**Background**

Inspection benches and fixture builders compare parts with a reference piece by means of a small plunger gauge. Pointer dials are easily misread and need sums for every offset. We want a compact digital dial indicator: a spring-loaded measuring spindle, a display on the face, and keys for inch or millimetre, on/off and zero. The user clamps it by its stem in a stand or jig. We expect to sell 20,000 a year.

**Goals**

- Measuring range of at least 6 mm, shown in steps of 0.001 mm.
- Error of no more than 0.01 mm over the range, also when the work drags the point lightly sideways.
- Measuring force between 0.4 and 1.6 N, with the gauge level or pointing down.
- Keys that work at 2.5 N or less, so that a press does not disturb the set-up.
- At least 1,500 hours switched on from one cell, with the spindle moving for one second in every minute. The user changes the cell without tools.
- Works cost of no more than 25 euros.

**Constraints**

- Stem to ISO 463: 8 mm h6, cylindrical over at least 14 mm.
- Takes standard contact points with an M2.5 x 0.45 thread and shanks up to 5 mm long. The user changes them by hand.
- Face no more than 42 mm across, depth no more than 30 mm over everything, length no more than 90 mm with the spindle out.
- Mass no more than 70 g.
- Withstands a hand's full push of 100 N on the point, and a sideways knock of 50 N on the point or on the top of the gauge, while clamped by the stem.
- Used on dry workshop benches, with dust and oily fingers. It need not withstand coolant spray.

**Design reasoning**

**What the numbers ask for**

I mark the range as 6.5 mm and give the spindle 7 mm of travel, so there is overtravel at the ends. Three loads matter: 100 N along the spindle at its inner stop, 50 N sideways on the extended point, and 50 N sideways on the top with the stem held. Changing a point adds a twist. Fingers pulling with 20 N on a 5.1 mm knurl give 51 N·mm.

**Reading a micrometre without gears**

A rack and a 12-tooth pinion of module 0.2 move 7.5 mm per turn. The encoder would need 7,500 counts a turn, and 0.01 mm of backlash would use up the whole error allowance. An optical reader avoids that, but its glass scale and alignment weigh on a 25 euro cost. I choose a capacitive scale: etched copper on glass-epoxy, carried by the spindle and facing the circuit board across 0.2 mm. A pattern period of 1.016 mm divided by 1,024 gives steps of 0.00099 mm.

**Reader behind the face**

Stem, bare spindle and point take 30.6 mm. A reader standing between stem and face would add 25 mm (an 18 mm scale and 7 mm of travel), and the face 37 mm. That makes 93 mm, over the limit. So the scale runs behind the display, and the length is 79.9 mm.

**Bearings 57.6 mm apart**

The scale's face lies 4.8 mm off the spindle's axis, so any tilt shows as a reading. I grind the 4 mm spindle to g6 in H7 bores: a phosphor bronze bush in the stem and a brass sleeve at the top. Their outer contacts are 57.6 mm apart with the spindle out. At the loosest fit, 0.024 mm, tilt moves the reading by 0.024 / 57.6 x 4.8 = 0.002 mm either way.

The spindle is hardened 420 stainless. A 50 N knock acts 10.5 mm below the bush and gives about 100 MPa at the section weakened by the point's thread.

**Stopping a hand's push**

Going in, the point's shoulder lands on the bush. The bush backs against a shoulder in the stem, so the push goes into the holder and not into carrier or scale. The landing ring is 3.3 mm², which gives 30 MPa at 100 N. Going out, a nitrile washer on the spindle, under the carrier, lands on the stem's inner end.

The bush sits flush with the stem's end, and 7 mm of spindle stands bare below it. A bush 1.4 mm inside the stem would save that much length, but points wider than 5.5 mm would stop on the stem's nose after 5.6 mm, 0.4 mm short of the 6 mm asked for.

**Keeping the scale square to the board**

A flat running in a bearing would turn by nearly 3 degrees with 0.1 mm of play at a 2 mm radius. Instead, a cross pin on the carrier runs in a slotted steel guide 10.25 mm from the axis. The same play there allows 0.56 degrees. The twist of a point change loads the slot with only 5 N.

**A soft spring beside the spindle**

A compression spring round the spindle would add its closed length to the gauge. A tension spring beside it adds none. With 0.2 mm wire, 26 coils and 1.8 mm mean diameter, the rate is 81,500 x 0.2⁴ / (8 x 1.8³ x 26) = 0.107 N/mm. Wound without initial tension, and stretched by 4.9 mm at rest and 11.9 mm at full travel, it gives 0.53 to 1.28 N.

**One flat cell under the glass**

An AAA cell is 10.5 mm thick and would make the gauge 32.8 mm deep. A CR1632 coin cell is 3.2 mm thick, and the depth comes to 25.5 mm over keys and screw heads.

Side by side, cell, glass and key mat need 16 + 12.5 + 7.8 = 36.3 mm. A 42 mm face has about 36.4 mm there, with nothing left for ribs or a drawer. So the cell lies partly under the glass, between board and display, and the face shrinks to 37 mm.

The cell slides in from the top in an ABS drawer. Sloping barbs click 0.45 mm behind a soldered bronze bridge, and fingernails draw the drawer out. About 130 mAh over 1,500 hours allows 87 µA. I estimate 70 µA if the chip sleeps between short bursts.

**Metal behind, plastic in front**

The body carries the upper bearing, the stem with the lower one, and the board that reads the scale. Milling it from aluminium would cost machine time on every ring, pad and peg. At 20,000 a year a zinc die casting brings them as cast, with draft, and leaves only bores and threads to cut. One 6.5 mm bore forms both the sleeve's seat and the core of the stem's thread.

The front housing is moulded ABS with 1.5 mm walls. In zinc with the same walls, its 2.7 cm³ would add about 15 g and break the mass limit. The drawer's slot is open to the rear, so the mould needs no slide there.

**The other processes**

- **Turned:** stem, bush, sleeve, cap, spindle and point. Outside threads get relief grooves, and ground pieces get grinding stock.
- **Die cast:** the carrier, with its bore finished parallel to the scale's face.
- **Pressed:** guide, cell contacts and back cover, with holes kept clear of bends and edges.
- **Die cut:** the polycarbonate window and the foam pads, each of one thickness.
- **Moulded:** drawer and display frame in ABS, and the key mat in silicone over carbon pills.
- **Etched:** the scale and the circuit board.
- **Coiled:** the tension spring, with its hooks.
- **Bought:** display glass, elastomer connector, ball, pills, pins, washer, screws and cell.

**Order of assembly**

1. Screw the stem into the body with thread locker. Bond bush and sleeve with one mandrel through both; their seats have 0.1 and 0.03 mm of play for this.
2. Press in the spring's fixed pin and screw down the guide. Lay in the carrier with its pin in the slot.
3. Pass the spindle through washer and carrier, set the stroke, tighten the set screw and wick in retaining compound. Hook on the spring.
4. Bed the scale in 0.2 mm of epoxy under a jig standing on the board's pads. The epoxy takes up the castings' spread, so the jig sets the gap.
5. Screw on point and cap.
6. Lay glass, frame with its pads, connector, keys and board into the upturned housing. Set the body on top and drive four screws from inside it.
7. Fit back cover, window and drawer, then check against gauge blocks.

**Check against the brief**

- **Range, 6 mm:** met, 7 mm of travel, also with points wider than the bush.
- **Step, 0.001 mm:** to be tested; the pattern's period divides into steps of 0.00099 mm.
- **Error, 0.01 mm:** to be tested. Tilt takes up to 0.002 mm either way.
- **Measuring force:** to be tested; calculated at 0.53 N level at rest to 1.41 N pointing down at full travel, where the plunger's 13 g add 0.13 N. Bearing friction and the spring's spread must fit in the 0.13 N left above 0.4 N and the 0.19 N left below 1.6 N.
- **Keys, 2.5 N:** to be tested; estimated at 1.7 N.
- **Cell life, 1,500 hours:** to be tested; 130 mAh / 70 µA gives about 1,850 hours. The change needs no tools, but the pull that frees the barbs must be worked out and tried with fingernails.
- **Cost:** not costed. The printed scale, cast body and moulded front serve it, but pieces and assembly must be priced at 20,000 a year before release.
- **Stem:** met, 8 h6 over 15.7 mm.
- **Point thread:** met, M2.5 with 7 mm of thread.
- **Size:** met, 37 mm across, 25.5 mm deep, 79.9 mm long.
- **Mass:** met, about 60 g.
- **100 N push:** met, 30 MPa on the bush and 22 MPa where it backs on the stem's shoulder (4.5 mm²). Even soft phosphor bronze bears about 130 MPa before it yields.
- **50 N knock:** to be tested. The stem's neck sees 134 MPa and the sleeve's 59 MPa, but the thin ring of the body shares the load with its cover in a way I cannot settle by hand. Struck at its tip, the point's own 1.9 mm neck sees up to 535 MPa if its shoulder gives no support, and untreated C45 yields near 340 MPa. Either the shoulder's share is worked out, or the point must be hardened.
- **Environment:** cap, cover, close bearings and the housing's 1.5 mm overlap keep dust out, to be tested, as is what oily fingers do to the ABS, window and keys. The gauge is not waterproof.

There are other weak spots. With every tolerance at its worst, the scale can turn by 1.1 degrees and its edge can come within 0.095 mm of the board; the reading error must be measured in that position. A hard knock can cost the reader a whole period, and the user must then set zero again. Unnoticed, that is an error of 1.016 mm, so the firmware must detect it and warn on the display. The drawer is not child-proof. A swallowed lithium cell can burn a child badly, so before release the drawer needs a second catch that fingers must hold open while they pull, still without tools. Room for it at the mouth has to be worked out. The model's drawer lacks this catch. Accuracy and cell life also depend on firmware still to be written.

design.py (build123d, millimetres) builds the pieces and their assembly, and ends with product, the parts list, where each made piece names the folder of its shop programs. Its other words: bodies: what moves as one, the first standing still; joins: how the copies of a body hold; joints: a tree, each at 0 in the pose drawn; flexible: thin and springy; stops: copies that meet at the end of a range; springs: their two ends; order: each copy with the way it comes from, and how far; show: about six seconds of the product at work; stands: false if it is held, hung or bolted down; mounted: what a wall, door or bench holds; set: formed after fitting; limbs: a latch, tab or flap that bends as part of its piece; yearly: how many are made in a year; spec: the ratings, loads, sizes and flows of such a product.

FILE: design.py
"""Digital plunger indicator, 0 to 6.5 mm, with a capacitive scale."""
from math import atan2, cos, degrees, hypot, radians, sin, tan

from build123d import *


# Case pieces share the dial's axes: x right, y up, z from the spindle toward the user.
BASE = (Align.CENTER, Align.CENTER, Align.MIN)
DRAFT, CORE_DRAFT, ROOT_R = 1, 2, 0.4
DRILL_CONE = 0.3  # height of a 118 degree point, in diameters
SLEEVE_PLAY, BUSH_PLAY, LEAD = 0.03, 0.1, 0.3  # play in which the bonded bearings are lined up, lead-in chamfer

# Spindle, bearings and point
STROKE = 7  # the 6.5 range and its overtravel
BORE, SPINDLE_BARE = 4, STROKE  # the point stops on the bush, which is flush with the stem's end
SPINDLE_PLAY, SPINDLE_L = 0.01, 64.9  # 4 H7/g6, since the scale reads any tilt of the spindle
SPINDLE_D = BORE - SPINDLE_PLAY
STEM_D, STEM_L, STEM_NOSE, STEM_NOSE_D = 8, 17.5, 1.8, 6.7  # 8 h6 clamping stem of ISO 463
STEM_THREAD, STEM_PITCH, STEM_THREAD_L, STEM_RELIEF_D = 7, 0.5, 6, 6.3
SHOULDER_Y, STEM_BOSS_D = -18.5, 9  # the stem's shoulder bears on a boss of the body
STEM_BORE, BUSH_D, BUSH_L = 4.5, 5.5, 5
SEAT_D, SEAT_L, FLAT_Y = STEM_THREAD - STEM_PITCH, 4, 17.5  # the sleeve's seat and the core of the stem's thread are one bore
FLANGE_T, SLEEVE_L = 0.8, 12.5
VENT_DEPTH, VENT_L = 0.2, 28  # flat that seats the set screw and lets the cap breathe
CAP_D, CAP_L, CAP_EDGE = 8, 12.5, 0.4
CAP_THREAD, CAP_PITCH, CAP_TAPPED, CAP_DRILLED, CAP_RELIEF_D = 6, 0.5, 8.5, 11.3, 5.3
POINT_THREAD, POINT_PITCH, POINT_SHANK, POINT_RELIEF_D = 2.5, 0.45, 4.5, 1.9  # M2.5 contact thread of ISO 463
POINT_TAPPED, POINT_DRILLED, RELIEF_W = 7, 8.5, 1.1  # takes the 5 mm shank of standard points
POINT_D, POINT_L, POINT_END_D, KNURL_L, KNURL_TEETH, KNURL_DEPTH = 5.1, 5.4, 2.9, 3.5, 28, 0.2
BALL_D, BALL_OUT = 2.5, 0.7
BALL_Z = -POINT_L - BALL_OUT + BALL_D / 2
BALL_SEAT = BALL_D * (0.5 / sin(radians(59)) - DRILL_CONE)  # the ball lies in the drill's point
SPINDLE_Y = SHOULDER_Y - STEM_L - SPINDLE_BARE
CENTRE = -SPINDLE_Y + POINT_L + BALL_OUT

# Levels from the spindle to the face
CARRIER_Z, SCALE_T, SENSOR_GAP, BOARD_T, LCD_GAP, LCD_T, WALL = 3.8, 0.8, 0.2, 1.6, 5, 2, 1.5
SCALE_BED = 0.2  # epoxy in which the scale is set to its gap
BOARD_BACK = CARRIER_Z + SCALE_BED + SCALE_T + SENSOR_GAP
BOARD_Z = BOARD_BACK + BOARD_T
LCD_Z = BOARD_Z + LCD_GAP
CEILING_Z = LCD_Z + LCD_T
FACE_Z = CEILING_Z + WALL

# Body and back
BODY_R, BODY_WALL, BODY_BACK, BODY_FRONT = 18.2, 1.2, -6, 4.7
BLOCK_W, BLOCK_Y, STEM_BLOCK_Y, BLOCK_FILLET = 14, 13.9, -12.9, 0.7
SPIGOT_R, SPIGOT_T, SPIGOT_Z, SPIGOT_PLAY = 17.35, 0.8, BOARD_Z - 0.2, 0.1  # ring round the board that the housing's rim overlaps
PROP_W, PROP_L, PROP_Y = 9, 2.6, -14.3  # carries the board behind the keys
PEG_D, PEG_HOLE, PEGS = 1.5, 1.6, [(6.4, 13.1), (-6.4, -13.1)]  # cast pegs square the board to the spindle
BOSS_D, LUG_T, LUG_HOLE, COVER_T, COVER_HOLE = 4, 1.5, 2.1, 0.8, 2.2
CASE_SCREWS = [(sx * 11.8, sy * 8.8) for sx in (1, -1) for sy in (1, -1)]
BACK_SCREWS = [(sx * 7, sy * 14.2) for sx in (1, -1) for sy in (1, -1)]
GUIDE_SCREWS = [(-13.8, sy * 3) for sy in (1, -1)]
BACK_TAP, GUIDE_TAP = (2, 0.4, 5, 6.5), (1.6, 0.35, 4.2, 5.5)  # thread, pitch, depth tapped and drilled

# Carrier, guide and spring
CARRIER_W, CARRIER_L, CARRIER_T, HUB_W, HUB_L = 9, 18, 1.2, 7, 5
CARRIER_BORE = 4.02  # leaves room for the retaining compound
SET_THREAD, SET_PITCH, SET_SCREW_L = 2, 0.4, 3
FENCE_T, FENCE_H, FENCE_L, FENCE_Y = 0.8, 0.6, 12, 1.5  # the scale's edge lies against it
WASHER_BORE, WASHER_D, WASHER_T = 3.5, 7, 0.5  # stretched over the spindle
CARRIER_Y = SHOULDER_Y + STEM_THREAD_L + WASHER_T + CARRIER_L / 2
PIN_D, PIN_L, PIN_ARM_X, CROSS_PIN_X = 2, 8, -7.4, -3.3  # grooved pins in drilled holes of their own size
NECK_D, NECK_W, NECK_AT = 1, 0.8, 6.8  # DIN 1469 spring pin
SPRING_X, SPRING_Z, EAR_Y, EAR_Z, ANCHOR_Y = -7, -3.4, 5.5, 0, -10
SPRING_D, SPRING_WIRE, SPRING_COILS, SPRING_FREE = 2, 0.2, 26, 8.8
SPRING_Y = ANCHOR_Y - (NECK_D + SPRING_WIRE) / 2  # the hooks lie round the pins' necks
SPRING_L = CARRIER_Y + EAR_Y - ANCHOR_Y + NECK_D + SPRING_WIRE
GUIDE_X, GUIDE_Z, GUIDE_T, GUIDE_R, GUIDE_L = -10, -3.2, 0.5, 0.5, 13
GUIDE_FOOT, GUIDE_H, GUIDE_CORNER, GUIDE_HOLE, SLOT_W, SLOT_L = 5.8, 7, 2, 1.8, 2.1, 11
BODY_TAPS = ((BACK_SCREWS, BODY_BACK, BACK_TAP), (GUIDE_SCREWS, GUIDE_Z, GUIDE_TAP))

# Front housing
BEZEL_R, BEZEL_EDGE, BEZEL_DRAFT = 18.5, 1.2, 2
RIM_Z = BODY_FRONT + 0.2  # the rim closes on the spigot, not on the body's face, so that the screws clamp the board
PANEL_R, PANEL_W, PANEL_Y, PANEL_CORNER, PANEL_GAP = 16.4, 29.2, -6, 1.6, 0.2
PANEL_T = 0.5
VIEW_W, VIEW_H, VIEW_Y, VIEW_CORNER = 26.2, 9, 0.2, 0.7
GROOVES, GROOVE_PITCH, GROOVE_Y, GROOVE_R, GROOVE_DEPTH = 8, 1.8, 1.2, 0.75, 0.4
ISLAND_R, ISLAND_Y, ISLAND_H, ISLAND_BEVEL, ISLAND_CORNER, ISLAND_SLOPE = 15.8, -7.2, 0.7, 1.4, 1, 35
RIB, POST_D, PILOT_D = 1.2, 3.5, 1.4

# Display and keys
LCD_W, LCD_H, LCD_Y, LCD_LEDGE, LCD_PLAY = 30, 12.5, -0.45, 1.8, 0.2
ZEBRA_L, ZEBRA_W, ZEBRA_SLOT, SQUEEZE = 18, 1.5, 1.7, 0.8  # the slot lies between the housing's rib and the display frame
MAT_TOP = LCD_Y - LCD_H / 2 - LCD_PLAY
ZEBRA_Y = MAT_TOP + ZEBRA_SLOT / 2
FRAME_T, FRAME_H, FRAME_END = 1.1, 3.7, 7  # its arms end at the upper screw posts
PAD_W, PAD_L, PAD_T, PAD_X, PAD_Y = 3, 10, 2, 13.5, 0.1  # foam between the frame's arms and the glass
KEY_W, KEY_H, KEY_TOP, KEY_CORNER, KEY_EDGE, KEY_GAP, KEY_OUT = 4.3, 3.7, -9, 0.5, 0.35, 0.2, 1.3
SIDE_KEY_X, SIDE_KEY_TIP, SIDE_KEY_H, SIDE_KEY_NOSE, SIDE_KEY_BOW = 3.6, 9.8, 3.3, 0.7, 0.45  # the tip before it is rounded
MAT_W, MAT_H, MAT_T, SKIRT, SKIRT_T, SKIRT_ANGLE, HOLLOW_H = 19.6, 7.8, 0.8, 0.8, 0.3, 45, 1.3
HOLLOW = SKIRT - SKIRT_T / cos(radians(SKIRT_ANGLE))
AIRWAY_W, AIRWAY_H, AIRWAY_Y = 1, 0.3, -9.7  # vents the keys' hollows
PILL_D, PILL_T = 2, 0.8
PILLS = [(-5.2, -10.3), (0, KEY_TOP - KEY_H / 2), (5.2, -10.3)]
KEY_TRAVEL = HOLLOW_H - PILL_T

# Board, cell and drawer
BOARD_R, BOARD_HOLE = 16.4, 2
CELL_D, CELL_T, CELL_Y, CELL_LIFT = 16, 3.2, 8.5, 1.1  # CR1632 of IEC 60086
DRAWER_W, DRAWER_H, DRAWER_PLAY, DRAWER_LEDGE, CHANNEL_W, CHANNEL_H = 18.2, 3.3, 0.2, 1, 5, 2.3
DRAWER_Z = BOARD_Z + 0.1
ARM_T, ARM_ROOT, ARM_END, ARM_TIP, ARM_RAMP, BARB, BARB_LAND, BARB_ANGLE = 1.1, 3.9, -3.8, 0.7, 0.7, 0.65, 0.25, 50
BRIDGE_T, BRIDGE_R, BRIDGE_Y, BRIDGE_L, BRIDGE_FOOT = 0.3, 0.9, -1.7, 8.2, 2.5
TONGUE_W, TONGUE_L, CONTACT_HOLE = 9, 6, 1.5
BRIDGE_X, BRIDGE_H = DRAWER_W / 2 + DRAWER_PLAY, CELL_LIFT + CELL_T
PLUG_W, PLUG_Y, MOUTH_Y, FLAP_W, FLAP_T, MOUTH_PLAY = DRAWER_W + 2 * BARB, 12.4, 13.4, 23.6, 1, 0.1  # plug and flap shut the housing's mouth
TRACK_Y = BRIDGE_Y + BRIDGE_L + 0.5  # where the drawer's guide ribs end
CORING_D, CORING_X, CORING_Y = 1.4, 8, 14.3  # cores out the plug's corners
LIP_W, LIP_Z, NAIL_GAP = 21.6, BOARD_Z + BRIDGE_H + 0.1, 0.8  # a fingernail goes into a blind notch under each end of the lip
LEAF_T, LEAF_W, LEAF_R, LEAF_Y, LEAF_FOOT, LEAF_TIP, LEAF_ANGLE = 0.2, 4, 1.2, 13.8, 3, 1, 7
LEG_W, LEG_HOLE = 0.8, 1.7  # the leaf's solder leg
LEG_HOLE_Y = LEAF_Y + (LEAF_R + LEAF_T) / 2
LEAF_ARM = (CELL_LIFT - LEAF_T) / sin(radians(LEAF_ANGLE))


def drilled(d, depth):
    """A drill's hole from z = 0 downward, with its point."""
    with BuildPart() as hole:
        with BuildSketch(Plane.XZ):
            Polygon((0, 0), (0, -depth - DRILL_CONE * d), (d / 2, -depth), (d / 2, 0), align=None)
        revolve(axis=Axis.Z)
    return hole.part


def tapped(d, pitch, thread, depth):
    return drilled(d - pitch, depth) + Pos(0, 0, -thread) * Solid.make_cylinder(d / 2, thread)


def turned(outline):
    """A round piece from its (radius, z) outline."""
    with BuildPart() as piece:
        with BuildSketch(Plane.XZ):
            Polygon(*outline, align=None)
        revolve(axis=Axis.Z)
    return piece.part


def webs(places, d, wall_r):
    """Bosses that run out into a round wall."""
    with BuildSketch() as sketch:
        for x, y in places:
            with Locations(Location((x, y), degrees(atan2(y, x)))):
                Circle(d / 2)
                Rectangle(wall_r - hypot(x, y), d, align=(Align.MIN, Align.CENTER))
    return sketch.sketch


def body_casting():
    front = Plane.XY.offset(BODY_FRONT)
    with BuildPart() as casting:
        with BuildSketch(Plane.XY.offset(BODY_BACK)):
            Circle(BODY_R)
        extrude(amount=BODY_FRONT - BODY_BACK, taper=DRAFT)
        with BuildSketch(Plane.XY.offset(BODY_BACK)) as room:
            Circle(BODY_R - BODY_WALL)
            with Locations((0, BLOCK_Y + BODY_R / 2), (0, STEM_BLOCK_Y - BODY_R / 2)):
                Rectangle(BLOCK_W, BODY_R, mode=Mode.SUBTRACT)
            add(webs(BACK_SCREWS, BOSS_D, BODY_R), mode=Mode.SUBTRACT)
            fillet(room.vertices().filter_by(lambda v: abs(v.Y) > BLOCK_Y - 0.01 or abs(v.Y - STEM_BLOCK_Y) < 0.01), BLOCK_FILLET)
        extrude(amount=BODY_FRONT - BODY_BACK, taper=CORE_DRAFT, mode=Mode.SUBTRACT)
        for places, z in ((GUIDE_SCREWS, GUIDE_Z), (CASE_SCREWS, BOARD_BACK - LUG_T)):
            with BuildSketch(front):
                add(webs(places, BOSS_D, BODY_R - BODY_WALL + 0.4))
            extrude(amount=z - BODY_FRONT, taper=CORE_DRAFT)
            fillet(casting.edges(Select.NEW).filter_by(lambda e: e.center().Z < BODY_FRONT - 0.1), ROOT_R)
        with BuildSketch(front):  # seat of the spring's fixed pin
            with Locations((SPRING_X, ANCHOR_Y - BOSS_D / 2)):
                SlotCenterToCenter(BOSS_D, BOSS_D, rotation=90)
        extrude(amount=EAR_Z - BODY_FRONT, taper=CORE_DRAFT)
        with Locations(*[(x, y, BODY_FRONT) for x, y in CASE_SCREWS]):  # pads that carry the board and set the sensor gap
            Cylinder(BOSS_D / 2, BOARD_BACK - BODY_FRONT, align=BASE)
            Hole(LUG_HOLE / 2, depth=LUG_T)
        with BuildSketch(front):
            with Locations((0, PROP_Y)):
                RectangleRounded(PROP_W, PROP_L, ROOT_R)
        extrude(amount=BOARD_BACK - BODY_FRONT)
        with BuildSketch(front):
            Circle(SPIGOT_R)
            Circle(SPIGOT_R - SPIGOT_T, mode=Mode.SUBTRACT)
            with Locations(*PEGS):
                Circle(PEG_D / 2)
        extrude(amount=SPIGOT_Z - BODY_FRONT, taper=DRAFT)
        Box(2 * BODY_R + 1, 2 * FLAT_Y, 2 * BODY_R, mode=Mode.INTERSECT)
        with BuildSketch(Plane.XZ.offset(FLAT_Y - 1)):
            Circle(STEM_BOSS_D / 2)
        extrude(amount=1 - FLAT_Y - SHOULDER_Y, taper=CORE_DRAFT)
    return casting.part


def make_body():
    with BuildPart() as body:
        add(body_casting())
        Cylinder(SEAT_D / 2, BODY_R, rotation=(-90, 0, 0), align=BASE, mode=Mode.SUBTRACT)
        Cylinder(STEM_THREAD / 2, -SHOULDER_Y, rotation=(90, 0, 0), align=BASE, mode=Mode.SUBTRACT)
        for places, z, tap in BODY_TAPS:
            with Locations(*[Pos(x, y, z) * Rot(180, 0, 0) for x, y in places]):
                add(tapped(*tap), mode=Mode.SUBTRACT)
        with Locations((SPRING_X, ANCHOR_Y, EAR_Z)):
            Hole(PIN_D / 2, depth=BOARD_BACK)
    return body.part


def make_back_cover():
    with BuildPart() as cover:
        with BuildSketch():
            Circle(BODY_R)
            Rectangle(2 * BODY_R + 1, 2 * FLAT_Y, mode=Mode.INTERSECT)
            with Locations(*BACK_SCREWS):
                Circle(COVER_HOLE / 2, mode=Mode.SUBTRACT)
        extrude(amount=COVER_T)
    return cover.part


def make_stem():
    r, thread_r, relief, top = STEM_D / 2, STEM_THREAD / 2, STEM_RELIEF_D / 2, STEM_L + STEM_THREAD_L
    return turned([(BUSH_D / 2, 0), (STEM_NOSE_D / 2, 0), (r, STEM_NOSE), (r, STEM_L), (relief, STEM_L), (relief, STEM_L + RELIEF_W),
                   (thread_r, STEM_L + RELIEF_W), (thread_r, top - LEAD), (thread_r - LEAD, top),
                   (STEM_BORE / 2, top), (STEM_BORE / 2, BUSH_L), (BUSH_D / 2, BUSH_L)])


def make_bush():
    r = (BUSH_D - BUSH_PLAY) / 2
    return turned([(BORE / 2, 0), (r, 0), (r, BUSH_L - LEAD), (r - LEAD / 2, BUSH_L), (BORE / 2, BUSH_L)])


def make_sleeve():
    seat, r, relief, top = (SEAT_D - SLEEVE_PLAY) / 2, CAP_THREAD / 2, CAP_RELIEF_D / 2, SEAT_L + FLANGE_T
    return turned([(BORE / 2, 0), (seat - LEAD / 2, 0), (seat, LEAD), (seat, SEAT_L), (CAP_D / 2, SEAT_L), (CAP_D / 2, top), (relief, top),
                   (relief, top + RELIEF_W), (r, top + RELIEF_W), (r, SLEEVE_L - LEAD), (r - LEAD, SLEEVE_L), (BORE / 2, SLEEVE_L)])


def make_cap():
    with BuildPart() as cap:
        Cylinder(CAP_D / 2, CAP_L, align=BASE)
        chamfer(cap.edges().sort_by(Axis.Z)[-1], CAP_EDGE)
        Cylinder((CAP_THREAD - CAP_PITCH) / 2, CAP_DRILLED, align=BASE, mode=Mode.SUBTRACT)
        Cylinder(CAP_THREAD / 2, CAP_TAPPED, align=BASE, mode=Mode.SUBTRACT)
    return cap.part


def make_spindle():
    with BuildPart() as spindle:
        Cylinder(SPINDLE_D / 2, SPINDLE_L, align=BASE)
        chamfer(spindle.edges().sort_by(Axis.Z)[-1], LEAD)
        with Locations((0, SPINDLE_D / 2, SPINDLE_L - VENT_L)):
            Box(SPINDLE_D, 2 * VENT_DEPTH, VENT_L, align=BASE, mode=Mode.SUBTRACT)
        add(tapped(POINT_THREAD, POINT_PITCH, POINT_TAPPED, POINT_DRILLED), rotation=(180, 0, 0), mode=Mode.SUBTRACT)
    return spindle.part


def make_contact_point(end_d=POINT_END_D, staked=True):
    r, shank, relief = POINT_D / 2, POINT_THREAD / 2, POINT_RELIEF_D / 2
    with BuildPart() as point:
        add(turned([(0, -POINT_L), (end_d / 2, -POINT_L), (r, -KNURL_L), (r, -LEAD), (r - LEAD, 0), (relief, 0), (relief, RELIEF_W),
                    (shank, RELIEF_W), (shank, POINT_SHANK - LEAD), (shank - LEAD, POINT_SHANK), (0, POINT_SHANK)]))
        with BuildSketch():
            with PolarLocations(r, KNURL_TEETH):
                RegularPolygon(KNURL_DEPTH, 4)
        extrude(amount=-POINT_L, mode=Mode.SUBTRACT)
        with Locations(Pos(0, 0, BALL_Z) * Rot(180, 0, 0)):
            add(drilled(BALL_D, BALL_SEAT), mode=Mode.SUBTRACT)
            if staked:
                Sphere(BALL_D / 2, arc_size1=0, align=BASE, mode=Mode.SUBTRACT)
            else:
                Cylinder(BALL_D / 2, BALL_D, align=BASE, mode=Mode.SUBTRACT)
    return point.part


def carrier_casting():
    plate = Plane.XY.offset(CARRIER_Z - CARRIER_T)
    with BuildPart() as casting:
        with BuildSketch(plate):
            RectangleRounded(CARRIER_W, CARRIER_L, 0.5)
            with Locations((SPRING_X / 2, EAR_Y)):
                SlotCenterToCenter(-SPRING_X, BOSS_D)
            with Locations((PIN_ARM_X / 2, 0)):
                RectangleRounded(-PIN_ARM_X, BOSS_D, 0.5)
        extrude(amount=CARRIER_T)
        with BuildSketch(plate):
            with Locations((-(CARRIER_W + FENCE_T) / 2, FENCE_Y)):
                Rectangle(FENCE_T, FENCE_L)
        extrude(amount=CARRIER_T + FENCE_H)
        hubs = [((0, sy * (CARRIER_L - HUB_L) / 2), HUB_W, HUB_L, -HUB_W / 2) for sy in (1, -1)]
        for at, w, l, z in (*hubs, ((0, 0), HUB_W, BOSS_D, -BORE / 2 - SET_SCREW_L), ((PIN_ARM_X / 2, 0), -PIN_ARM_X, BOSS_D, -BOSS_D / 2)):
            with BuildSketch(plate):
                with Locations(at):
                    RectangleRounded(w, l, 0.5)
            extrude(amount=z - plate.origin.Z, taper=CORE_DRAFT)
        with BuildSketch(plate):
            with Locations((SPRING_X / 2, EAR_Y)):
                SlotCenterToCenter(-SPRING_X, BOSS_D)
        extrude(amount=EAR_Z - plate.origin.Z)
    return casting.part


def make_carrier():
    with BuildPart() as carrier:
        add(carrier_casting())
        Cylinder(CARRIER_BORE / 2, CARRIER_L + 1, rotation=(90, 0, 0), mode=Mode.SUBTRACT)
        with Locations(Pos(PIN_ARM_X, 0) * Rot(0, -90, 0)):  # the cross pin is driven to the bottom of its hole
            add(drilled(PIN_D, CROSS_PIN_X - PIN_ARM_X), mode=Mode.SUBTRACT)
        Cylinder(SET_THREAD / 2, PIN_L, rotation=(180, 0, 0), align=BASE, mode=Mode.SUBTRACT)
        with Locations((SPRING_X, EAR_Y, EAR_Z)):
            Hole(PIN_D / 2, depth=BOARD_BACK)
    return carrier.part


def make_scale():
    with BuildPart() as scale_board:
        Box(CARRIER_W, CARRIER_L, SCALE_T, align=BASE)
    return scale_board.part


def make_guide():
    """An angle: the origin is its outer corner, the foot runs to -x, the slotted leg to +z."""
    with BuildPart() as guide:
        with BuildSketch(Plane.XZ) as section:
            Polygon((0, 0), (0, GUIDE_H), (-GUIDE_T, GUIDE_H), (-GUIDE_T, GUIDE_T), (-GUIDE_FOOT, GUIDE_T), (-GUIDE_FOOT, 0), align=None)
            fillet(section.vertices().sort_by_distance((-GUIDE_T, GUIDE_T))[0], GUIDE_R)
            fillet(section.vertices().sort_by_distance((0, 0))[0], GUIDE_R + GUIDE_T)
        extrude(amount=GUIDE_L / 2, both=True)
        fillet(guide.edges().filter_by(Axis.Z).group_by(Axis.X)[0], GUIDE_CORNER)
        fillet(guide.edges().filter_by(Axis.X).group_by(Axis.Z)[-1], GUIDE_T)
        with BuildSketch(Plane.YZ):
            with Locations((0, GUIDE_T - GUIDE_Z)):
                SlotOverall(SLOT_L, SLOT_W)
        extrude(amount=-GUIDE_T, mode=Mode.SUBTRACT)
        with Locations(*[(x - GUIDE_X, y) for x, y in GUIDE_SCREWS]):
            Hole(GUIDE_HOLE / 2)
    return guide.part


def make_spring():
    with BuildPart() as spring:
        Cylinder(SPRING_D / 2, SPRING_L, align=BASE)
        Hole(SPRING_D / 2 - SPRING_WIRE)
    return spring.part

def panel_outline(more=0):
    with BuildSketch() as panel:
        Circle(PANEL_R + more)
        with Locations((0, PANEL_Y - more)):
            Rectangle(PANEL_W + 2 * more, 2 * PANEL_R, align=(Align.CENTER, Align.MIN), mode=Mode.INTERSECT)
        fillet(panel.vertices(), PANEL_CORNER + more)
    return panel.sketch

def key_outlines(more=0):
    with BuildSketch() as side:
        with BuildLine():
            corner, tip, heel = (SIDE_KEY_X, KEY_TOP), (SIDE_KEY_TIP, KEY_TOP), (SIDE_KEY_X, KEY_TOP - SIDE_KEY_H)
            Polyline(heel, corner, tip)
            SagittaArc(tip, heel, SIDE_KEY_BOW)
        make_face()
        fillet(side.vertices().group_by(Axis.X)[0], KEY_CORNER)
        fillet(side.vertices().sort_by(Axis.X)[-1], SIDE_KEY_NOSE)
    with BuildSketch() as keys:
        add(side.sketch)
        mirror(about=Plane.YZ)
        with Locations((0, KEY_TOP - KEY_H / 2)):
            RectangleRounded(KEY_W, KEY_H, KEY_CORNER)
    return [Face(f.outer_wire().offset_2d(more)) if more else f for f in keys.faces()]


def bezel():
    """The housing's outer body."""
    with BuildPart() as outer:
        with BuildSketch(Plane.XY.offset(RIM_Z)):
            Circle(BEZEL_R)
        extrude(amount=FACE_Z - RIM_Z, taper=BEZEL_DRAFT)
        fillet(outer.edges().sort_by(Axis.Z)[-1], BEZEL_EDGE)
    return outer.part


def drawer_slot():
    with BuildPart() as slot:
        with BuildSketch(Plane.XY.offset(RIM_Z)):
            with Locations((0, TRACK_Y - DRAWER_PLAY)):
                Rectangle(PLUG_W + 2 * DRAWER_PLAY, BEZEL_R, align=(Align.CENTER, Align.MIN))
            with Locations((0, MOUTH_Y)):
                Rectangle(2 * BEZEL_R, BEZEL_R, align=(Align.CENTER, Align.MIN))
        extrude(amount=LIP_Z + MOUTH_PLAY - RIM_Z, taper=DRAFT)
    return slot.part


def key_island():
    with BuildPart() as island:
        with BuildSketch(Plane.XY.offset(FACE_Z)) as outline:
            Circle(ISLAND_R)
            split(bisect_by=Plane.XZ.offset(-ISLAND_Y))
            fillet(outline.vertices(), ISLAND_CORNER)
        extrude(amount=ISLAND_H, taper=ISLAND_SLOPE)
        with BuildSketch(Plane.XZ):
            with BuildLine():
                top, foot = (ISLAND_R - ISLAND_BEVEL, FACE_Z + ISLAND_H), (ISLAND_R - 0.1, FACE_Z)
                Polyline(top, (0, top[1]), (0, FACE_Z), foot)
                SagittaArc(top, foot, 0.08)
            make_face()
        revolve(axis=Axis.Z, mode=Mode.INTERSECT)
    return island.part


def make_housing():
    ceiling, lcd_w, lcd_h = Plane.XY.offset(CEILING_Z), LCD_W + 2 * LCD_PLAY, LCD_H + 2 * LCD_PLAY
    with BuildPart() as housing:
        add(bezel())
        add(key_island())
        with BuildSketch(Plane.XY.offset(RIM_Z)):
            Circle(BEZEL_R - WALL)
        extrude(amount=CEILING_Z - RIM_Z, taper=BEZEL_DRAFT, mode=Mode.SUBTRACT)
        fillet(housing.edges(Select.LAST).sort_by(Axis.Z)[-1], ROOT_R)
        with BuildSketch(Plane.XY.offset(RIM_Z)):  # rebate for the body's spigot
            Circle(SPIGOT_R + SPIGOT_PLAY)
        extrude(amount=BOARD_Z - RIM_Z, taper=DRAFT, mode=Mode.SUBTRACT)
        with BuildSketch(ceiling):  # ribs that guide the drawer from the mouth to the bridge
            with Locations((0, TRACK_Y)), GridLocations(PLUG_W + RIB, 0, 2, 1):
                Rectangle(RIB, BEZEL_R, align=(Align.CENTER, Align.MIN))
            Circle(BEZEL_R - WALL + 0.4, mode=Mode.INTERSECT)
        extrude(amount=BOARD_Z - CEILING_Z, taper=DRAFT / 2)
        add(drawer_slot(), mode=Mode.SUBTRACT)
        with BuildSketch(ceiling):  # screw posts
            add(webs(CASE_SCREWS, POST_D, BEZEL_R - WALL + 0.4))
        extrude(amount=BOARD_Z - CEILING_Z, taper=DRAFT / 2)
        with BuildSketch(ceiling):  # ribs that press the key mat on the board
            with Locations((0, MAT_TOP - RIB / 2)):
                Rectangle(2 * CASE_SCREWS[0][0], RIB)
            with Locations((0, MAT_TOP - MAT_H + RIB / 2)):
                Rectangle(2 * SIDE_KEY_X, RIB)
        extrude(amount=BOARD_Z + MAT_T - 0.1 - CEILING_Z, taper=DRAFT / 2)
        with BuildSketch(ceiling):  # ribs round the display
            with Locations((0, LCD_Y + (lcd_h + RIB) / 2)):
                Rectangle(DRAWER_W - 2, RIB)
            with Locations((0, LCD_Y)), GridLocations(lcd_w + 2, lcd_h / 2, 2, 2):
                Rectangle(2, RIB)
        extrude(amount=-LCD_T)
        with BuildSketch(Plane.XY.offset(BOARD_Z)):
            with Locations(*CASE_SCREWS):
                Circle(PILOT_D / 2)
        extrude(amount=CEILING_Z - BOARD_Z, taper=DRAFT / 2, mode=Mode.SUBTRACT)
        with BuildSketch(Plane.XY.offset(FACE_Z)):
            add(panel_outline(PANEL_GAP))
        extrude(amount=-PANEL_T, mode=Mode.SUBTRACT)
        with BuildSketch(ceiling):
            with Locations((0, VIEW_Y)):
                RectangleRounded(VIEW_W, VIEW_H, VIEW_CORNER)
            add(key_outlines(KEY_GAP))
        extrude(amount=WALL + ISLAND_H, mode=Mode.SUBTRACT)
        with BuildSketch(Plane.YZ):  # grip grooves
            with Locations((GROOVE_Y, FACE_Z + GROOVE_R - GROOVE_DEPTH)), GridLocations(GROOVE_PITCH, 0, GROOVES, 1):
                Circle(GROOVE_R)
        extrude(amount=BEZEL_R, both=True, mode=Mode.SUBTRACT)
    return housing.part


def make_window():
    with BuildPart() as window:
        extrude(panel_outline(), PANEL_T)
    return window.part


def key_hollows():
    with BuildPart() as hollows:
        for outline in key_outlines(HOLLOW):
            foot = extrude(outline, MAT_T, dir=(0, 0, 1))
            extrude(foot.faces().sort_by(Axis.Z)[-1], HOLLOW_H - MAT_T, taper=SKIRT_ANGLE)
        with Locations((0, AIRWAY_Y)):
            Box(MAT_W, AIRWAY_W, AIRWAY_H, align=BASE)
    return hollows.part


def make_key_mat():
    skirt_h, top = SKIRT / tan(radians(SKIRT_ANGLE)), FACE_Z + ISLAND_H + KEY_OUT - BOARD_Z
    with BuildPart() as mat:
        with BuildSketch():
            with Locations((0, MAT_TOP - MAT_H / 2)):
                RectangleRounded(MAT_W, MAT_H, 0.5)
            Circle(BOARD_R - 0.5, mode=Mode.INTERSECT)
        extrude(amount=MAT_T)
        for outline in key_outlines(SKIRT):
            with BuildSketch(Plane.XY.offset(MAT_T)):
                add(outline)
            skirt = extrude(amount=skirt_h, taper=SKIRT_ANGLE, mode=Mode.PRIVATE)
            add(skirt)
            extrude(skirt.faces().sort_by(Axis.Z)[-1], top - MAT_T - skirt_h)
        fillet(mat.edges().group_by(Axis.Z)[-1], KEY_EDGE)
        add(key_hollows(), mode=Mode.SUBTRACT)
    return mat.part


def make_display_frame():
    """A bar that holds the connector upright, with a stop at each of its ends, and two arms that carry the glass."""
    corner, bar_y = (Align.CENTER, Align.MIN), MAT_TOP + ZEBRA_SLOT
    with BuildPart() as frame:
        with BuildSketch(Plane.XY.offset(FRAME_H)):
            with Locations((0, bar_y)):
                Rectangle(LCD_W, FRAME_END - bar_y, align=corner)
            with Locations((0, bar_y + FRAME_T)):
                Rectangle(LCD_W - 2 * FRAME_T, LCD_H, align=corner, mode=Mode.SUBTRACT)
            with Locations((0, MAT_TOP)), GridLocations(ZEBRA_L + 2 * LCD_PLAY + FRAME_T, 0, 2, 1):
                Rectangle(FRAME_T, ZEBRA_SLOT, align=corner)
        extrude(amount=-FRAME_H, taper=DRAFT / 2)
        with BuildSketch(Plane.XY.offset(FRAME_H)):
            with Locations((PAD_X, bar_y), (-PAD_X, bar_y)):
                Rectangle(PAD_W, FRAME_END - bar_y, align=corner)
        extrude(amount=-FRAME_T, taper=DRAFT / 2)
    return frame.part


def make_display_pad():
    with BuildPart() as pad:
        with BuildSketch():
            RectangleRounded(PAD_W, PAD_L, 0.5)
        extrude(amount=PAD_T)
    return pad.part


def make_board():
    with BuildPart() as board:
        with BuildSketch():
            Circle(BOARD_R)
            with Locations(*CASE_SCREWS):
                Circle(BOARD_HOLE / 2, mode=Mode.SUBTRACT)
            with Locations((0, -LEG_HOLE_Y)):
                Circle(LEG_HOLE / 2, mode=Mode.SUBTRACT)
            with Locations(*[(x, -y) for x, y in PEGS]):
                Circle(PEG_HOLE / 2, mode=Mode.SUBTRACT)
        extrude(amount=BOARD_T)
    return board.part


def drawer_underside():
    """Room for the spigot and the minus leaf, and the ramp on which the arms' tips ride onto the board."""
    with BuildPart() as room:
        with Locations((0, 0, RIM_Z)):
            Cylinder(SPIGOT_R + SPIGOT_PLAY, DRAWER_Z - RIM_Z, align=BASE)
        with Locations((0, 0, DRAWER_Z)):
            Box(CHANNEL_W, 2 * BOARD_R - 2, CHANNEL_H, align=BASE)
        with BuildSketch(Plane.YZ):
            Polygon((ARM_END, DRAWER_Z), (ARM_END + ARM_RAMP, DRAWER_Z), (ARM_END, DRAWER_Z + ARM_RAMP), align=None)
        extrude(amount=PLUG_W / 2, both=True)
    return room.part


def make_drawer():
    x, plug, corner, slope = DRAWER_W / 2, PLUG_W / 2, (Align.CENTER, Align.MIN), tan(radians(BARB_ANGLE))
    catch, shoulder = BRIDGE_Y + DRAWER_PLAY / slope, BRIDGE_Y + BRIDGE_L + DRAWER_PLAY
    crest = catch - BARB / slope
    with BuildPart() as drawer:
        with BuildSketch(Plane.XY.offset(DRAWER_Z)):  # ring round the cell, and two pointed arms whose barbs click behind the bridge
            Polygon((0, ARM_ROOT), (x - ARM_T, ARM_ROOT), (x - ARM_T, ARM_END), (x - ARM_T + ARM_TIP, ARM_END), (plug, crest - BARB_LAND), (plug, crest),
                    (x, catch), (x, shoulder), (plug, shoulder + 2 * BARB), (plug, BEZEL_R + 1), (0, BEZEL_R + 1), align=None)
            mirror(about=Plane.YZ)
            with Locations((0, CELL_Y)):
                Circle(x - 0.05)
        extrude(amount=DRAWER_H, taper=DRAFT / 2)
        with BuildSketch(Plane.XY.offset(DRAWER_Z)):  # plug and lip
            for y, width in ((PLUG_Y, PLUG_W), (MOUTH_Y + NAIL_GAP, LIP_W)):
                with Locations((0, y)):
                    Rectangle(width, BEZEL_R, align=corner)
        extrude(amount=LIP_Z - DRAWER_Z, taper=DRAFT / 2)
        with BuildSketch(Plane.XY.offset(RIM_Z)):  # flap that stops on the mouth and overlaps the spigot
            with Locations((0, MOUTH_Y)):
                Rectangle(FLAP_W, BEZEL_R, align=corner)
        extrude(amount=DRAWER_Z + FLAP_T - RIM_Z, taper=DRAFT / 2)
        add(bezel(), mode=Mode.INTERSECT)
        with BuildSketch(Plane.XY.offset(DRAWER_Z + DRAWER_LEDGE)):
            with Locations((0, CELL_Y)):
                Circle(CELL_D / 2 + 0.05)
        extrude(amount=DRAWER_H, mode=Mode.SUBTRACT)
        with Locations((0, CELL_Y, DRAWER_Z)):
            Hole(CELL_D / 2 - 1.2, depth=DRAWER_H)
        with BuildSketch(Plane.XY.offset(LIP_Z)):
            with Locations((CORING_X, CORING_Y), (-CORING_X, CORING_Y)):
                Circle(CORING_D / 2)
        extrude(amount=-DRAWER_H, taper=DRAFT, mode=Mode.SUBTRACT)
        add(drawer_underside(), mode=Mode.SUBTRACT)
    return drawer.part


def make_plus_bridge():
    x, t = BRIDGE_X, BRIDGE_T
    with BuildPart() as bridge:
        with BuildSketch(Plane.XZ) as section:
            Polygon((0, BRIDGE_H), (x, BRIDGE_H), (x, 0), (x + BRIDGE_FOOT, 0), (x + BRIDGE_FOOT, t), (x + t, t), (x + t, BRIDGE_H + t), (0, BRIDGE_H + t), align=None)
            for corner, r in (((x, BRIDGE_H), BRIDGE_R), ((x + t, t), BRIDGE_R), ((x, 0), BRIDGE_R + t), ((x + t, BRIDGE_H + t), BRIDGE_R + t)):
                fillet(section.vertices().sort_by_distance(corner)[0], r)
            mirror(about=Plane.YZ)
        extrude(amount=BRIDGE_L, dir=(0, 1, 0))
        with BuildSketch(Plane.XY.offset(BRIDGE_H)):
            with Locations((0, BRIDGE_L)):
                RectangleRounded(TONGUE_W, 2 * TONGUE_L, 1)
        extrude(amount=t)
        with Locations((0, BRIDGE_L / 2)):
            Hole(CONTACT_HOLE / 2)
    return bridge.part


def make_minus_leaf():
    """As it sits under the cell; free, it is bent further up."""
    a = radians(LEAF_ANGLE)
    heel = Vector(LEAF_FOOT, LEAF_T / 2)
    crest = heel + Vector(cos(a), sin(a)) * LEAF_ARM
    with BuildPart() as leaf:
        with BuildSketch(Plane.XZ):
            with BuildLine():
                FilletPolyline((0, LEAF_T / 2), heel, crest, crest + Vector(cos(a), -sin(a)) * LEAF_TIP, radius=LEAF_R + LEAF_T / 2)
            trace(line_width=LEAF_T)
        extrude(amount=LEAF_W / 2, both=True)
        with BuildSketch(Plane.XZ):
            with BuildLine():
                leg_x = -LEAF_R - LEAF_T / 2
                FilletPolyline((0.1, LEAF_T / 2), (leg_x, LEAF_T / 2), (leg_x, -BOARD_T), radius=LEAF_R + LEAF_T / 2)
            trace(line_width=LEAF_T)
        extrude(amount=LEG_W / 2, both=True)
        with Locations((LEAF_FOOT / 2, 0)):
            Hole(CONTACT_HOLE / 2)
    return leaf.part


# Bought parts
def make_lcd():
    with BuildPart() as lcd:
        Box(LCD_W, LCD_H, LCD_T, align=BASE)
        with Locations((0, -LCD_H / 2)):  # contact ledge of the front glass
            Box(LCD_W, 2 * LCD_LEDGE, LCD_T, mode=Mode.SUBTRACT)
    return lcd.part


def make_cell():
    r = CELL_D / 2
    return turned([(0, 0), (r - 1.5, 0), (r - 1.2, 0.3), (r - 0.4, 0.3), (r, 0.7), (r, CELL_T - 0.3), (r - 0.3, CELL_T), (0, CELL_T)])


def make_lcd_connector():
    with BuildPart() as connector:
        Box(ZEBRA_L, ZEBRA_W, LCD_GAP + LCD_T / 2 + SQUEEZE, align=BASE)
    return connector.part


def make_carbon_pill():
    with BuildPart() as pill:
        Cylinder(PILL_D / 2, PILL_T, align=BASE)
    return pill.part


def make_ball():
    with BuildPart() as ball:
        Sphere(BALL_D / 2)
    return ball.part


def make_buffer_washer():
    return turned([(WASHER_BORE / 2, 0), (WASHER_D / 2, 0), (WASHER_D / 2, WASHER_T), (WASHER_BORE / 2, WASHER_T)])


def make_cross_pin():
    with BuildPart() as pin:
        Cylinder(PIN_D / 2, PIN_L, align=BASE)
        chamfer(pin.edges().filter_by(GeomType.CIRCLE), PIN_D / 10)
    return pin.part


def make_spring_pin():
    with BuildPart() as pin:
        add(make_cross_pin())
        with Locations((0, 0, NECK_AT)):
            Cylinder(PIN_D, NECK_W, mode=Mode.SUBTRACT)
            Cylinder(NECK_D / 2, NECK_W)
    return pin.part


def make_screw(d, length, head_d, head_h, tip=0.2):
    with BuildPart() as screw:
        Cylinder(head_d / 2, head_h, align=BASE)
        fillet(screw.edges().sort_by(Axis.Z)[-1], head_h / 2)
        add(turned([(0, 0), (0, -length), (max(d / 2 - tip, 0.2), -length), (d / 2, tip - length), (d / 2, 0)]))
        with Locations((0, 0, head_h), Pos(0, 0, head_h) * Rot(0, 0, 90)):
            Box(d, d / 4, head_h, mode=Mode.SUBTRACT)
    return screw.part


def make_set_screw():
    with BuildPart() as screw:
        add(turned([(0, 0), (0, -SET_SCREW_L), (0.75, -SET_SCREW_L), (1, 0.25 - SET_SCREW_L), (1, 0)]))
        with BuildSketch():
            RegularPolygon(0.45, 6, major_radius=False)
        extrude(amount=-1.2, mode=Mode.SUBTRACT)
    return screw.part


def height(y):
    return Pos(0, 0, CENTRE + y)


def dial(x=0, y=0, z=0):
    return height(0) * Rot(90, 0, 0) * Pos(x, y, z)


def spot(x, y, z):
    return [x, -z, CENTRE + y]


if __name__ == "__main__":
    flip, pill, pad, spring_pin = Rot(180, 0, 0), make_carbon_pill(), make_display_pad(), make_spring_pin()
    case_screw, back_screw, guide_screw = make_screw(1.7, 8, 3.2, 1.4, 1.3), make_screw(2, 5, 4, 1.6), make_screw(1.6, 4, 3.2, 1.3)
    assembly = Compound(children=[
        dial() * make_body(),  # Body-1
        height(SHOULDER_Y - STEM_L) * make_stem(),  # Stem-1
        height(SHOULDER_Y - STEM_L) * make_bush(),  # Bush-1
        height(FLAT_Y - SEAT_L) * make_sleeve(),  # Sleeve-1
        height(FLAT_Y + FLANGE_T) * make_cap(),  # Cap-1
        height(SPINDLE_Y) * make_spindle(),  # Spindle-1
        height(SPINDLE_Y) * make_contact_point(),  # Contact point-1
        height(SPINDLE_Y + BALL_Z) * make_ball(),  # Ball-1
        height(SHOULDER_Y + STEM_THREAD_L) * make_buffer_washer(),  # Buffer washer-1
        dial(0, CARRIER_Y) * make_carrier(),  # Carrier-1
        dial(0, CARRIER_Y, CARRIER_Z + SCALE_BED) * make_scale(),  # Scale-1
        dial(0, CARRIER_Y, VENT_DEPTH - SPINDLE_D / 2 - SET_SCREW_L) * flip * make_set_screw(),  # Set screw-1
        dial(CROSS_PIN_X, CARRIER_Y) * Rot(0, -90, 0) * make_cross_pin(),  # Cross pin-1
        dial(SPRING_X, CARRIER_Y + EAR_Y, SPRING_Z + NECK_AT) * flip * spring_pin,  # Spring pin-1
        dial(SPRING_X, ANCHOR_Y, SPRING_Z + NECK_AT) * flip * spring_pin,  # Spring pin-2
        Pos(*spot(SPRING_X, SPRING_Y, SPRING_Z)) * make_spring(),  # Spring-1
        dial(GUIDE_X, 0, GUIDE_Z - GUIDE_T) * make_guide(),  # Guide-1
        *[dial(x, y, GUIDE_Z - GUIDE_T) * flip * guide_screw for x, y in GUIDE_SCREWS],  # Guide screw
        dial() * make_housing(),  # Housing-1
        dial(0, 0, FACE_Z - PANEL_T) * make_window(),  # Window-1
        dial(0, LCD_Y, LCD_Z) * make_lcd(),  # LCD-1
        dial(0, ZEBRA_Y, BOARD_Z - SQUEEZE / 2) * make_lcd_connector(),  # LCD connector-1
        dial(0, 0, BOARD_Z) * make_display_frame(),  # Display frame-1
        *[dial(x, PAD_Y, BOARD_Z + FRAME_H) * pad for x in (PAD_X, -PAD_X)],  # Display pad
        dial(0, 0, BOARD_Z) * make_key_mat(),  # Key mat-1
        *[dial(x, y, BOARD_Z + KEY_TRAVEL) * pill for x, y in PILLS],  # Carbon pill
        dial(0, 0, BOARD_Z) * flip * make_board(),  # Board-1
        dial(0, BRIDGE_Y, BOARD_Z) * make_plus_bridge(),  # Plus bridge-1
        dial(0, LEAF_Y, BOARD_Z) * Rot(0, 0, -90) * make_minus_leaf(),  # Minus leaf-1
        dial() * make_drawer(),  # Drawer-1
        dial(0, CELL_Y, BOARD_Z + CELL_LIFT) * make_cell(),  # Cell-1
        *[dial(x, y, BOARD_BACK - LUG_T) * flip * case_screw for x, y in CASE_SCREWS],  # Case screw
        dial(0, 0, BODY_BACK - COVER_T) * make_back_cover(),  # Back cover-1
        *[dial(x, y, BODY_BACK - COVER_T) * flip * back_screw for x, y in BACK_SCREWS],  # Back screw
    ])

UP, DOWN, FRONT, REAR = [0, 0, 1], [0, 0, -1], [0, -1, 0], [0, 1, 0]
CASE_COLOUR = "#222b38 plastic"
KEYS = ("unit key", "power key", "zero key")
KEY_SPANS = ((-SIDE_KEY_TIP + 1, HOLLOW - SIDE_KEY_X), (-KEY_W / 2 - HOLLOW, KEY_W / 2 + HOLLOW), (SIDE_KEY_X - HOLLOW, SIDE_KEY_TIP - 1))
KEY_SWING = 1


def copies(name, count):
    return [f"{name}-{k + 1}" for k in range(count)]

def thread(male, d, pitch, start, end):
    return [{"male": male, "d": d, "pitch": pitch, "from": [0, 0, start], "to": [0, 0, end]}]


product = {
    "name": "Digital plunger indicator",
    "yearly": 20000,

    "pieces": {
        "Body": {"folder": "body", "material": "zinc", "finish": "zinc",
                 "threads": [{"male": False, "d": STEM_THREAD, "pitch": STEM_PITCH, "from": [0, SHOULDER_Y, 0], "to": [0, STEM_BLOCK_Y, 0]},
                             *[{"male": False, "d": d, "pitch": pitch, "from": [x, y, z], "to": [x, y, z + depth]}
                               for places, z, (d, pitch, depth, _) in BODY_TAPS for x, y in places]]},
        "Back cover": {"folder": "back_cover", "material": "stainless steel 430", "finish": "stainless steel"},
        "Stem": {"folder": "stem", "material": "stainless steel 303", "finish": "stainless steel",  # fitted with high-strength thread locker
                 "threads": thread(True, STEM_THREAD, STEM_PITCH, STEM_L + STEM_THREAD_L, STEM_L + RELIEF_W)},
        "Bush": {"folder": "bush", "material": "phosphor bronze", "finish": "bronze"},
        "Sleeve": {"folder": "sleeve", "material": "brass C360", "finish": "brass", "threads": thread(True, CAP_THREAD, CAP_PITCH, SLEEVE_L, SEAT_L + FLANGE_T + RELIEF_W)},
        "Cap": {"folder": "cap", "material": "stainless steel 303", "finish": "stainless steel", "threads": thread(False, CAP_THREAD, CAP_PITCH, 0, CAP_TAPPED)},
        "Spindle": {"folder": "spindle", "material": "stainless steel 420", "finish": "stainless steel", "threads": thread(False, POINT_THREAD, POINT_PITCH, 0, POINT_TAPPED)},
        "Contact point": {"folder": "contact_point", "material": "steel C45", "finish": "nickel", "set": True, "threads": thread(True, POINT_THREAD, POINT_PITCH, POINT_SHANK, RELIEF_W)},
        "Carrier": {"folder": "carrier", "material": "zinc", "finish": "zinc"},
        "Scale": {"folder": "scale", "material": "FR4", "finish": "green plastic"},
        "Guide": {"folder": "guide", "material": "stainless steel 304", "finish": "stainless steel"},
        "Spring": {"folder": "spring", "material": "spring steel", "finish": "steel"},
        "Housing": {"folder": "housing", "material": "ABS", "finish": CASE_COLOUR},
        "Window": {"folder": "window", "material": "PC", "finish": "clear"},
        "Key mat": {"folder": "key_mat", "material": "silicone", "finish": "#222b38 rubber"},  # 60 Shore A: a key closes at 1.7 N, with its top 0.8 down
        "Display frame": {"folder": "display_frame", "material": "ABS", "finish": CASE_COLOUR},
        "Display pad": {"folder": "display_pad", "material": "foam", "finish": "black rubber"},
        "Board": {"folder": "board", "material": "FR4", "finish": "green plastic"},  # without the controller's firmware
        "Plus bridge": {"folder": "plus_bridge", "material": "phosphor bronze", "finish": "nickel"},
        "Minus leaf": {"folder": "minus_leaf", "material": "stainless spring steel 301", "finish": "nickel", "flexible": True},  # presses the cell with about 3 N
        "Drawer": {"folder": "drawer", "material": "ABS", "finish": CASE_COLOUR},
        "Ball": {"bought": "BALL 2.5", "finish": "blackened steel"},
        "Buffer washer": {"bought": "rubber washer 3.5 x 7 x 0.5", "material": "rubber NBR", "finish": "black rubber"},
        "Set screw": {"bought": "ISO4026 M2x3"},
        "Cross pin": {"bought": "ISO 8741 half-length reverse-taper grooved pin 2 x 8", "material": "steel C45", "finish": "steel"},
        "Spring pin": {"bought": "DIN 1469 grooved pin with neck 2 x 8", "material": "steel C45", "finish": "steel"},
        "Guide screw": {"bought": "ISO7045 M1.6x4"},  # fitted with thread locker
        "Case screw": {"bought": "TAPPING 1.7x8"},
        "Back screw": {"bought": "ISO7045 M2x5"},
        "LCD": {"bought": "reflective segment LCD glass 30 x 12.5, 4 x 10 segments, 3 V", "material": "glass", "finish": "#62808c plastic", "grams": 1.8},
        "LCD connector": {"bought": "elastomeric zebra connector 18 x 6.8 x 1.5", "material": "silicone", "finish": "grey rubber"},
        "Carbon pill": {"bought": "conductive carbon contact pill 2 x 0.8", "material": "silicone", "finish": "black rubber"},
        "Cell": {"bought": "CR1632 lithium coin cell 3 V", "material": "stainless steel 430", "finish": "steel", "grams": 1.8},
    },
    "bodies": {
        "frame": ["Body-1"],
        "plunger": ["Spindle-1", "Contact point-1", "Ball-1", "Buffer washer-1", "Carrier-1", "Scale-1", "Set screw-1", "Cross pin-1", "Spring pin-1"],
    },
    "joins": [
        ["Buffer washer-1", "Spindle-1", "press"],
        ["Cross pin-1", "Carrier-1", "press"], ["Spring pin-1", "Carrier-1", "press"], ["Spring pin-2", "Body-1", "press"],
        ["Bush-1", "Stem-1", "glue"], ["Sleeve-1", "Body-1", "glue"],  # retaining compound, cured with one mandrel through both
        ["Carrier-1", "Spindle-1", "glue"],  # retaining compound, wicked in once the stroke is set; it also locks the set screw
        ["Scale-1", "Carrier-1", "glue"],  # conductive epoxy, cured under a jig that stands on the board's pads
        ["Contact point-1", "Ball-1", "stake"], ["Window-1", "Housing-1", "glue"],
        ["Plus bridge-1", "Board-1", "solder"], ["Minus leaf-1", "Board-1", "solder"],
        ["Drawer-1", "Plus bridge-1", "snap"],
        *[[pad, "Display frame-1", "glue"] for pad in copies("Display pad", 2)],
        *[["Key mat-1", pill, "overmould"] for pill in copies("Carbon pill", 3)],
    ],
    "joints": [{"name": "plunge", "type": "slide", "on": "frame", "moves": "plunger", "at": spot(0, 0, 0), "axis": UP, "range": [0, STROKE]}],
    "limbs": [{"name": name, "of": "Key mat-1", "box": [[x0, KEY_TOP - KEY_H - HOLLOW, 0], [x1, KEY_TOP + HOLLOW, FACE_Z]],
               "at": spot(x, y + KEY_TRAVEL / radians(KEY_SWING), BOARD_Z + HOLLOW_H), "axis": [1, 0, 0], "range": [0, KEY_SWING], "with": [pill]}
              for name, (x0, x1), (x, y), pill in zip(KEYS, KEY_SPANS, PILLS, copies("Carbon pill", 3))],
    "stops": [{"joint": "plunge", "at": 0, "between": ["Buffer washer-1", "Stem-1"]},
              {"joint": "plunge", "at": STROKE, "between": ["Contact point-1", "Bush-1"]},
              *[{"joint": key, "at": KEY_SWING, "between": [pill, "Board-1"]} for key, pill in zip(KEYS, copies("Carbon pill", 3))]],
    "springs": [{"copy": "Spring-1", "from": ["frame", spot(SPRING_X, SPRING_Y, SPRING_Z)],
                 "to": ["plunger", spot(SPRING_X, SPRING_Y + SPRING_L, SPRING_Z)]}],
    "order": [
        {"put": ["Body-1"]},
        {"put": ["Stem-1"], "from": DOWN, "travel": 10},
        {"put": ["Bush-1"], "from": DOWN, "travel": 10},
        {"put": ["Sleeve-1"], "from": UP, "travel": 10},
        {"put": ["Spring pin-2"], "from": REAR, "travel": 15},
        {"put": ["Guide-1"], "from": REAR, "travel": 15},
        {"put": copies("Guide screw", 2), "from": REAR, "travel": 15},
        {"group": "carrier", "steps": [{"put": ["Carrier-1"]}, {"put": ["Cross pin-1"], "from": [-1, 0, 0], "travel": 8},
                                       {"put": ["Spring pin-1"], "from": REAR, "travel": 10}]},
        {"put": ["@carrier"], "path": [[0, 0, 2], [2, 0, 0], [0, 15, 0]]},
        {"put": ["Buffer washer-1"], "from": FRONT, "travel": 15},
        {"put": ["Spindle-1"], "from": DOWN, "travel": 65},  # its flat toward the set screw
        {"put": ["Set screw-1"], "from": REAR, "travel": 10},
        {"put": ["Spring-1"], "from": REAR, "travel": 10},  # stretched and hooked into the pins' necks
        {"put": ["Scale-1"], "from": FRONT, "travel": 5},
        {"group": "point", "steps": [{"put": ["Ball-1"]}, {"put": ["Contact point-1"], "from": UP, "travel": 5}]},
        {"put": ["@point"], "from": DOWN, "travel": 10},
        {"put": ["Cap-1"], "from": UP, "travel": 10},
        {"group": "keys", "steps": [{"put": copies("Carbon pill", 3)}, {"put": ["Key mat-1"], "from": FRONT, "travel": 5}]},
        {"group": "board", "steps": [{"put": ["Board-1"]}, {"put": ["Minus leaf-1"], "from": FRONT, "travel": 5}, {"put": ["Plus bridge-1"], "from": FRONT, "travel": 8}]},
        {"group": "glass frame", "steps": [{"put": ["Display frame-1"]}, {"put": copies("Display pad", 2), "from": FRONT, "travel": 5}]},
        {"group": "front", "steps": [{"put": ["Housing-1"]}, {"put": ["LCD-1"], "from": REAR, "travel": 12},
                                     {"put": ["@glass frame"], "from": REAR, "travel": 12}, {"put": ["LCD connector-1"], "from": REAR, "travel": 12},
                                     {"put": ["@keys"], "from": REAR, "travel": 14}, {"put": ["@board"], "from": REAR, "travel": 10}]},
        {"put": ["@front"], "from": FRONT, "travel": 10},
        {"put": copies("Case screw", 4), "from": REAR, "travel": 20},
        {"put": ["Back cover-1"], "from": REAR, "travel": 10},
        {"put": copies("Back screw", 4), "from": REAR, "travel": 10},
        {"put": ["Window-1"], "from": FRONT, "travel": 10},
        {"group": "drawer", "steps": [{"put": ["Drawer-1"]}, {"put": ["Cell-1"], "from": FRONT, "travel": 8}]},
        {"put": ["@drawer"], "from": UP, "travel": 25},
    ],
    "show": [
        {"move": {"power key": KEY_SWING}, "seconds": 0.3}, {"move": {"power key": 0}, "seconds": 0.3},
        {"move": {"plunge": 2}, "seconds": 1},
        {"move": {"zero key": KEY_SWING}, "seconds": 0.3}, {"move": {"zero key": 0}, "seconds": 0.3},
        {"move": {"plunge": STROKE}, "seconds": 1.6},
        {"move": {"unit key": KEY_SWING}, "seconds": 0.3}, {"move": {"unit key": 0}, "seconds": 0.3},
        {"move": {"plunge": 0}, "seconds": 1.6},
    ],
    "stands": False,
    "mounted": ["Stem-1"],
    "spec": {"size": [37, 25.5, 80], "grams": 60, "volts": 3, "mates": [["Spindle-1", "M2.5"]],
             "loads": [{"joint": "plunge", "newtons": 100},  # a hand's full push against the stop, and knocks from the side
                       {"on": "Cap-1", "newtons": 50, "way": [1, 0, 0], "at": spot(0, FLAT_Y + CAP_L, 0)},
                       {"on": "Contact point-1", "newtons": 50, "way": [1, 0, 0], "at": spot(0, SPINDLE_Y - KNURL_L, 0)}]},
}
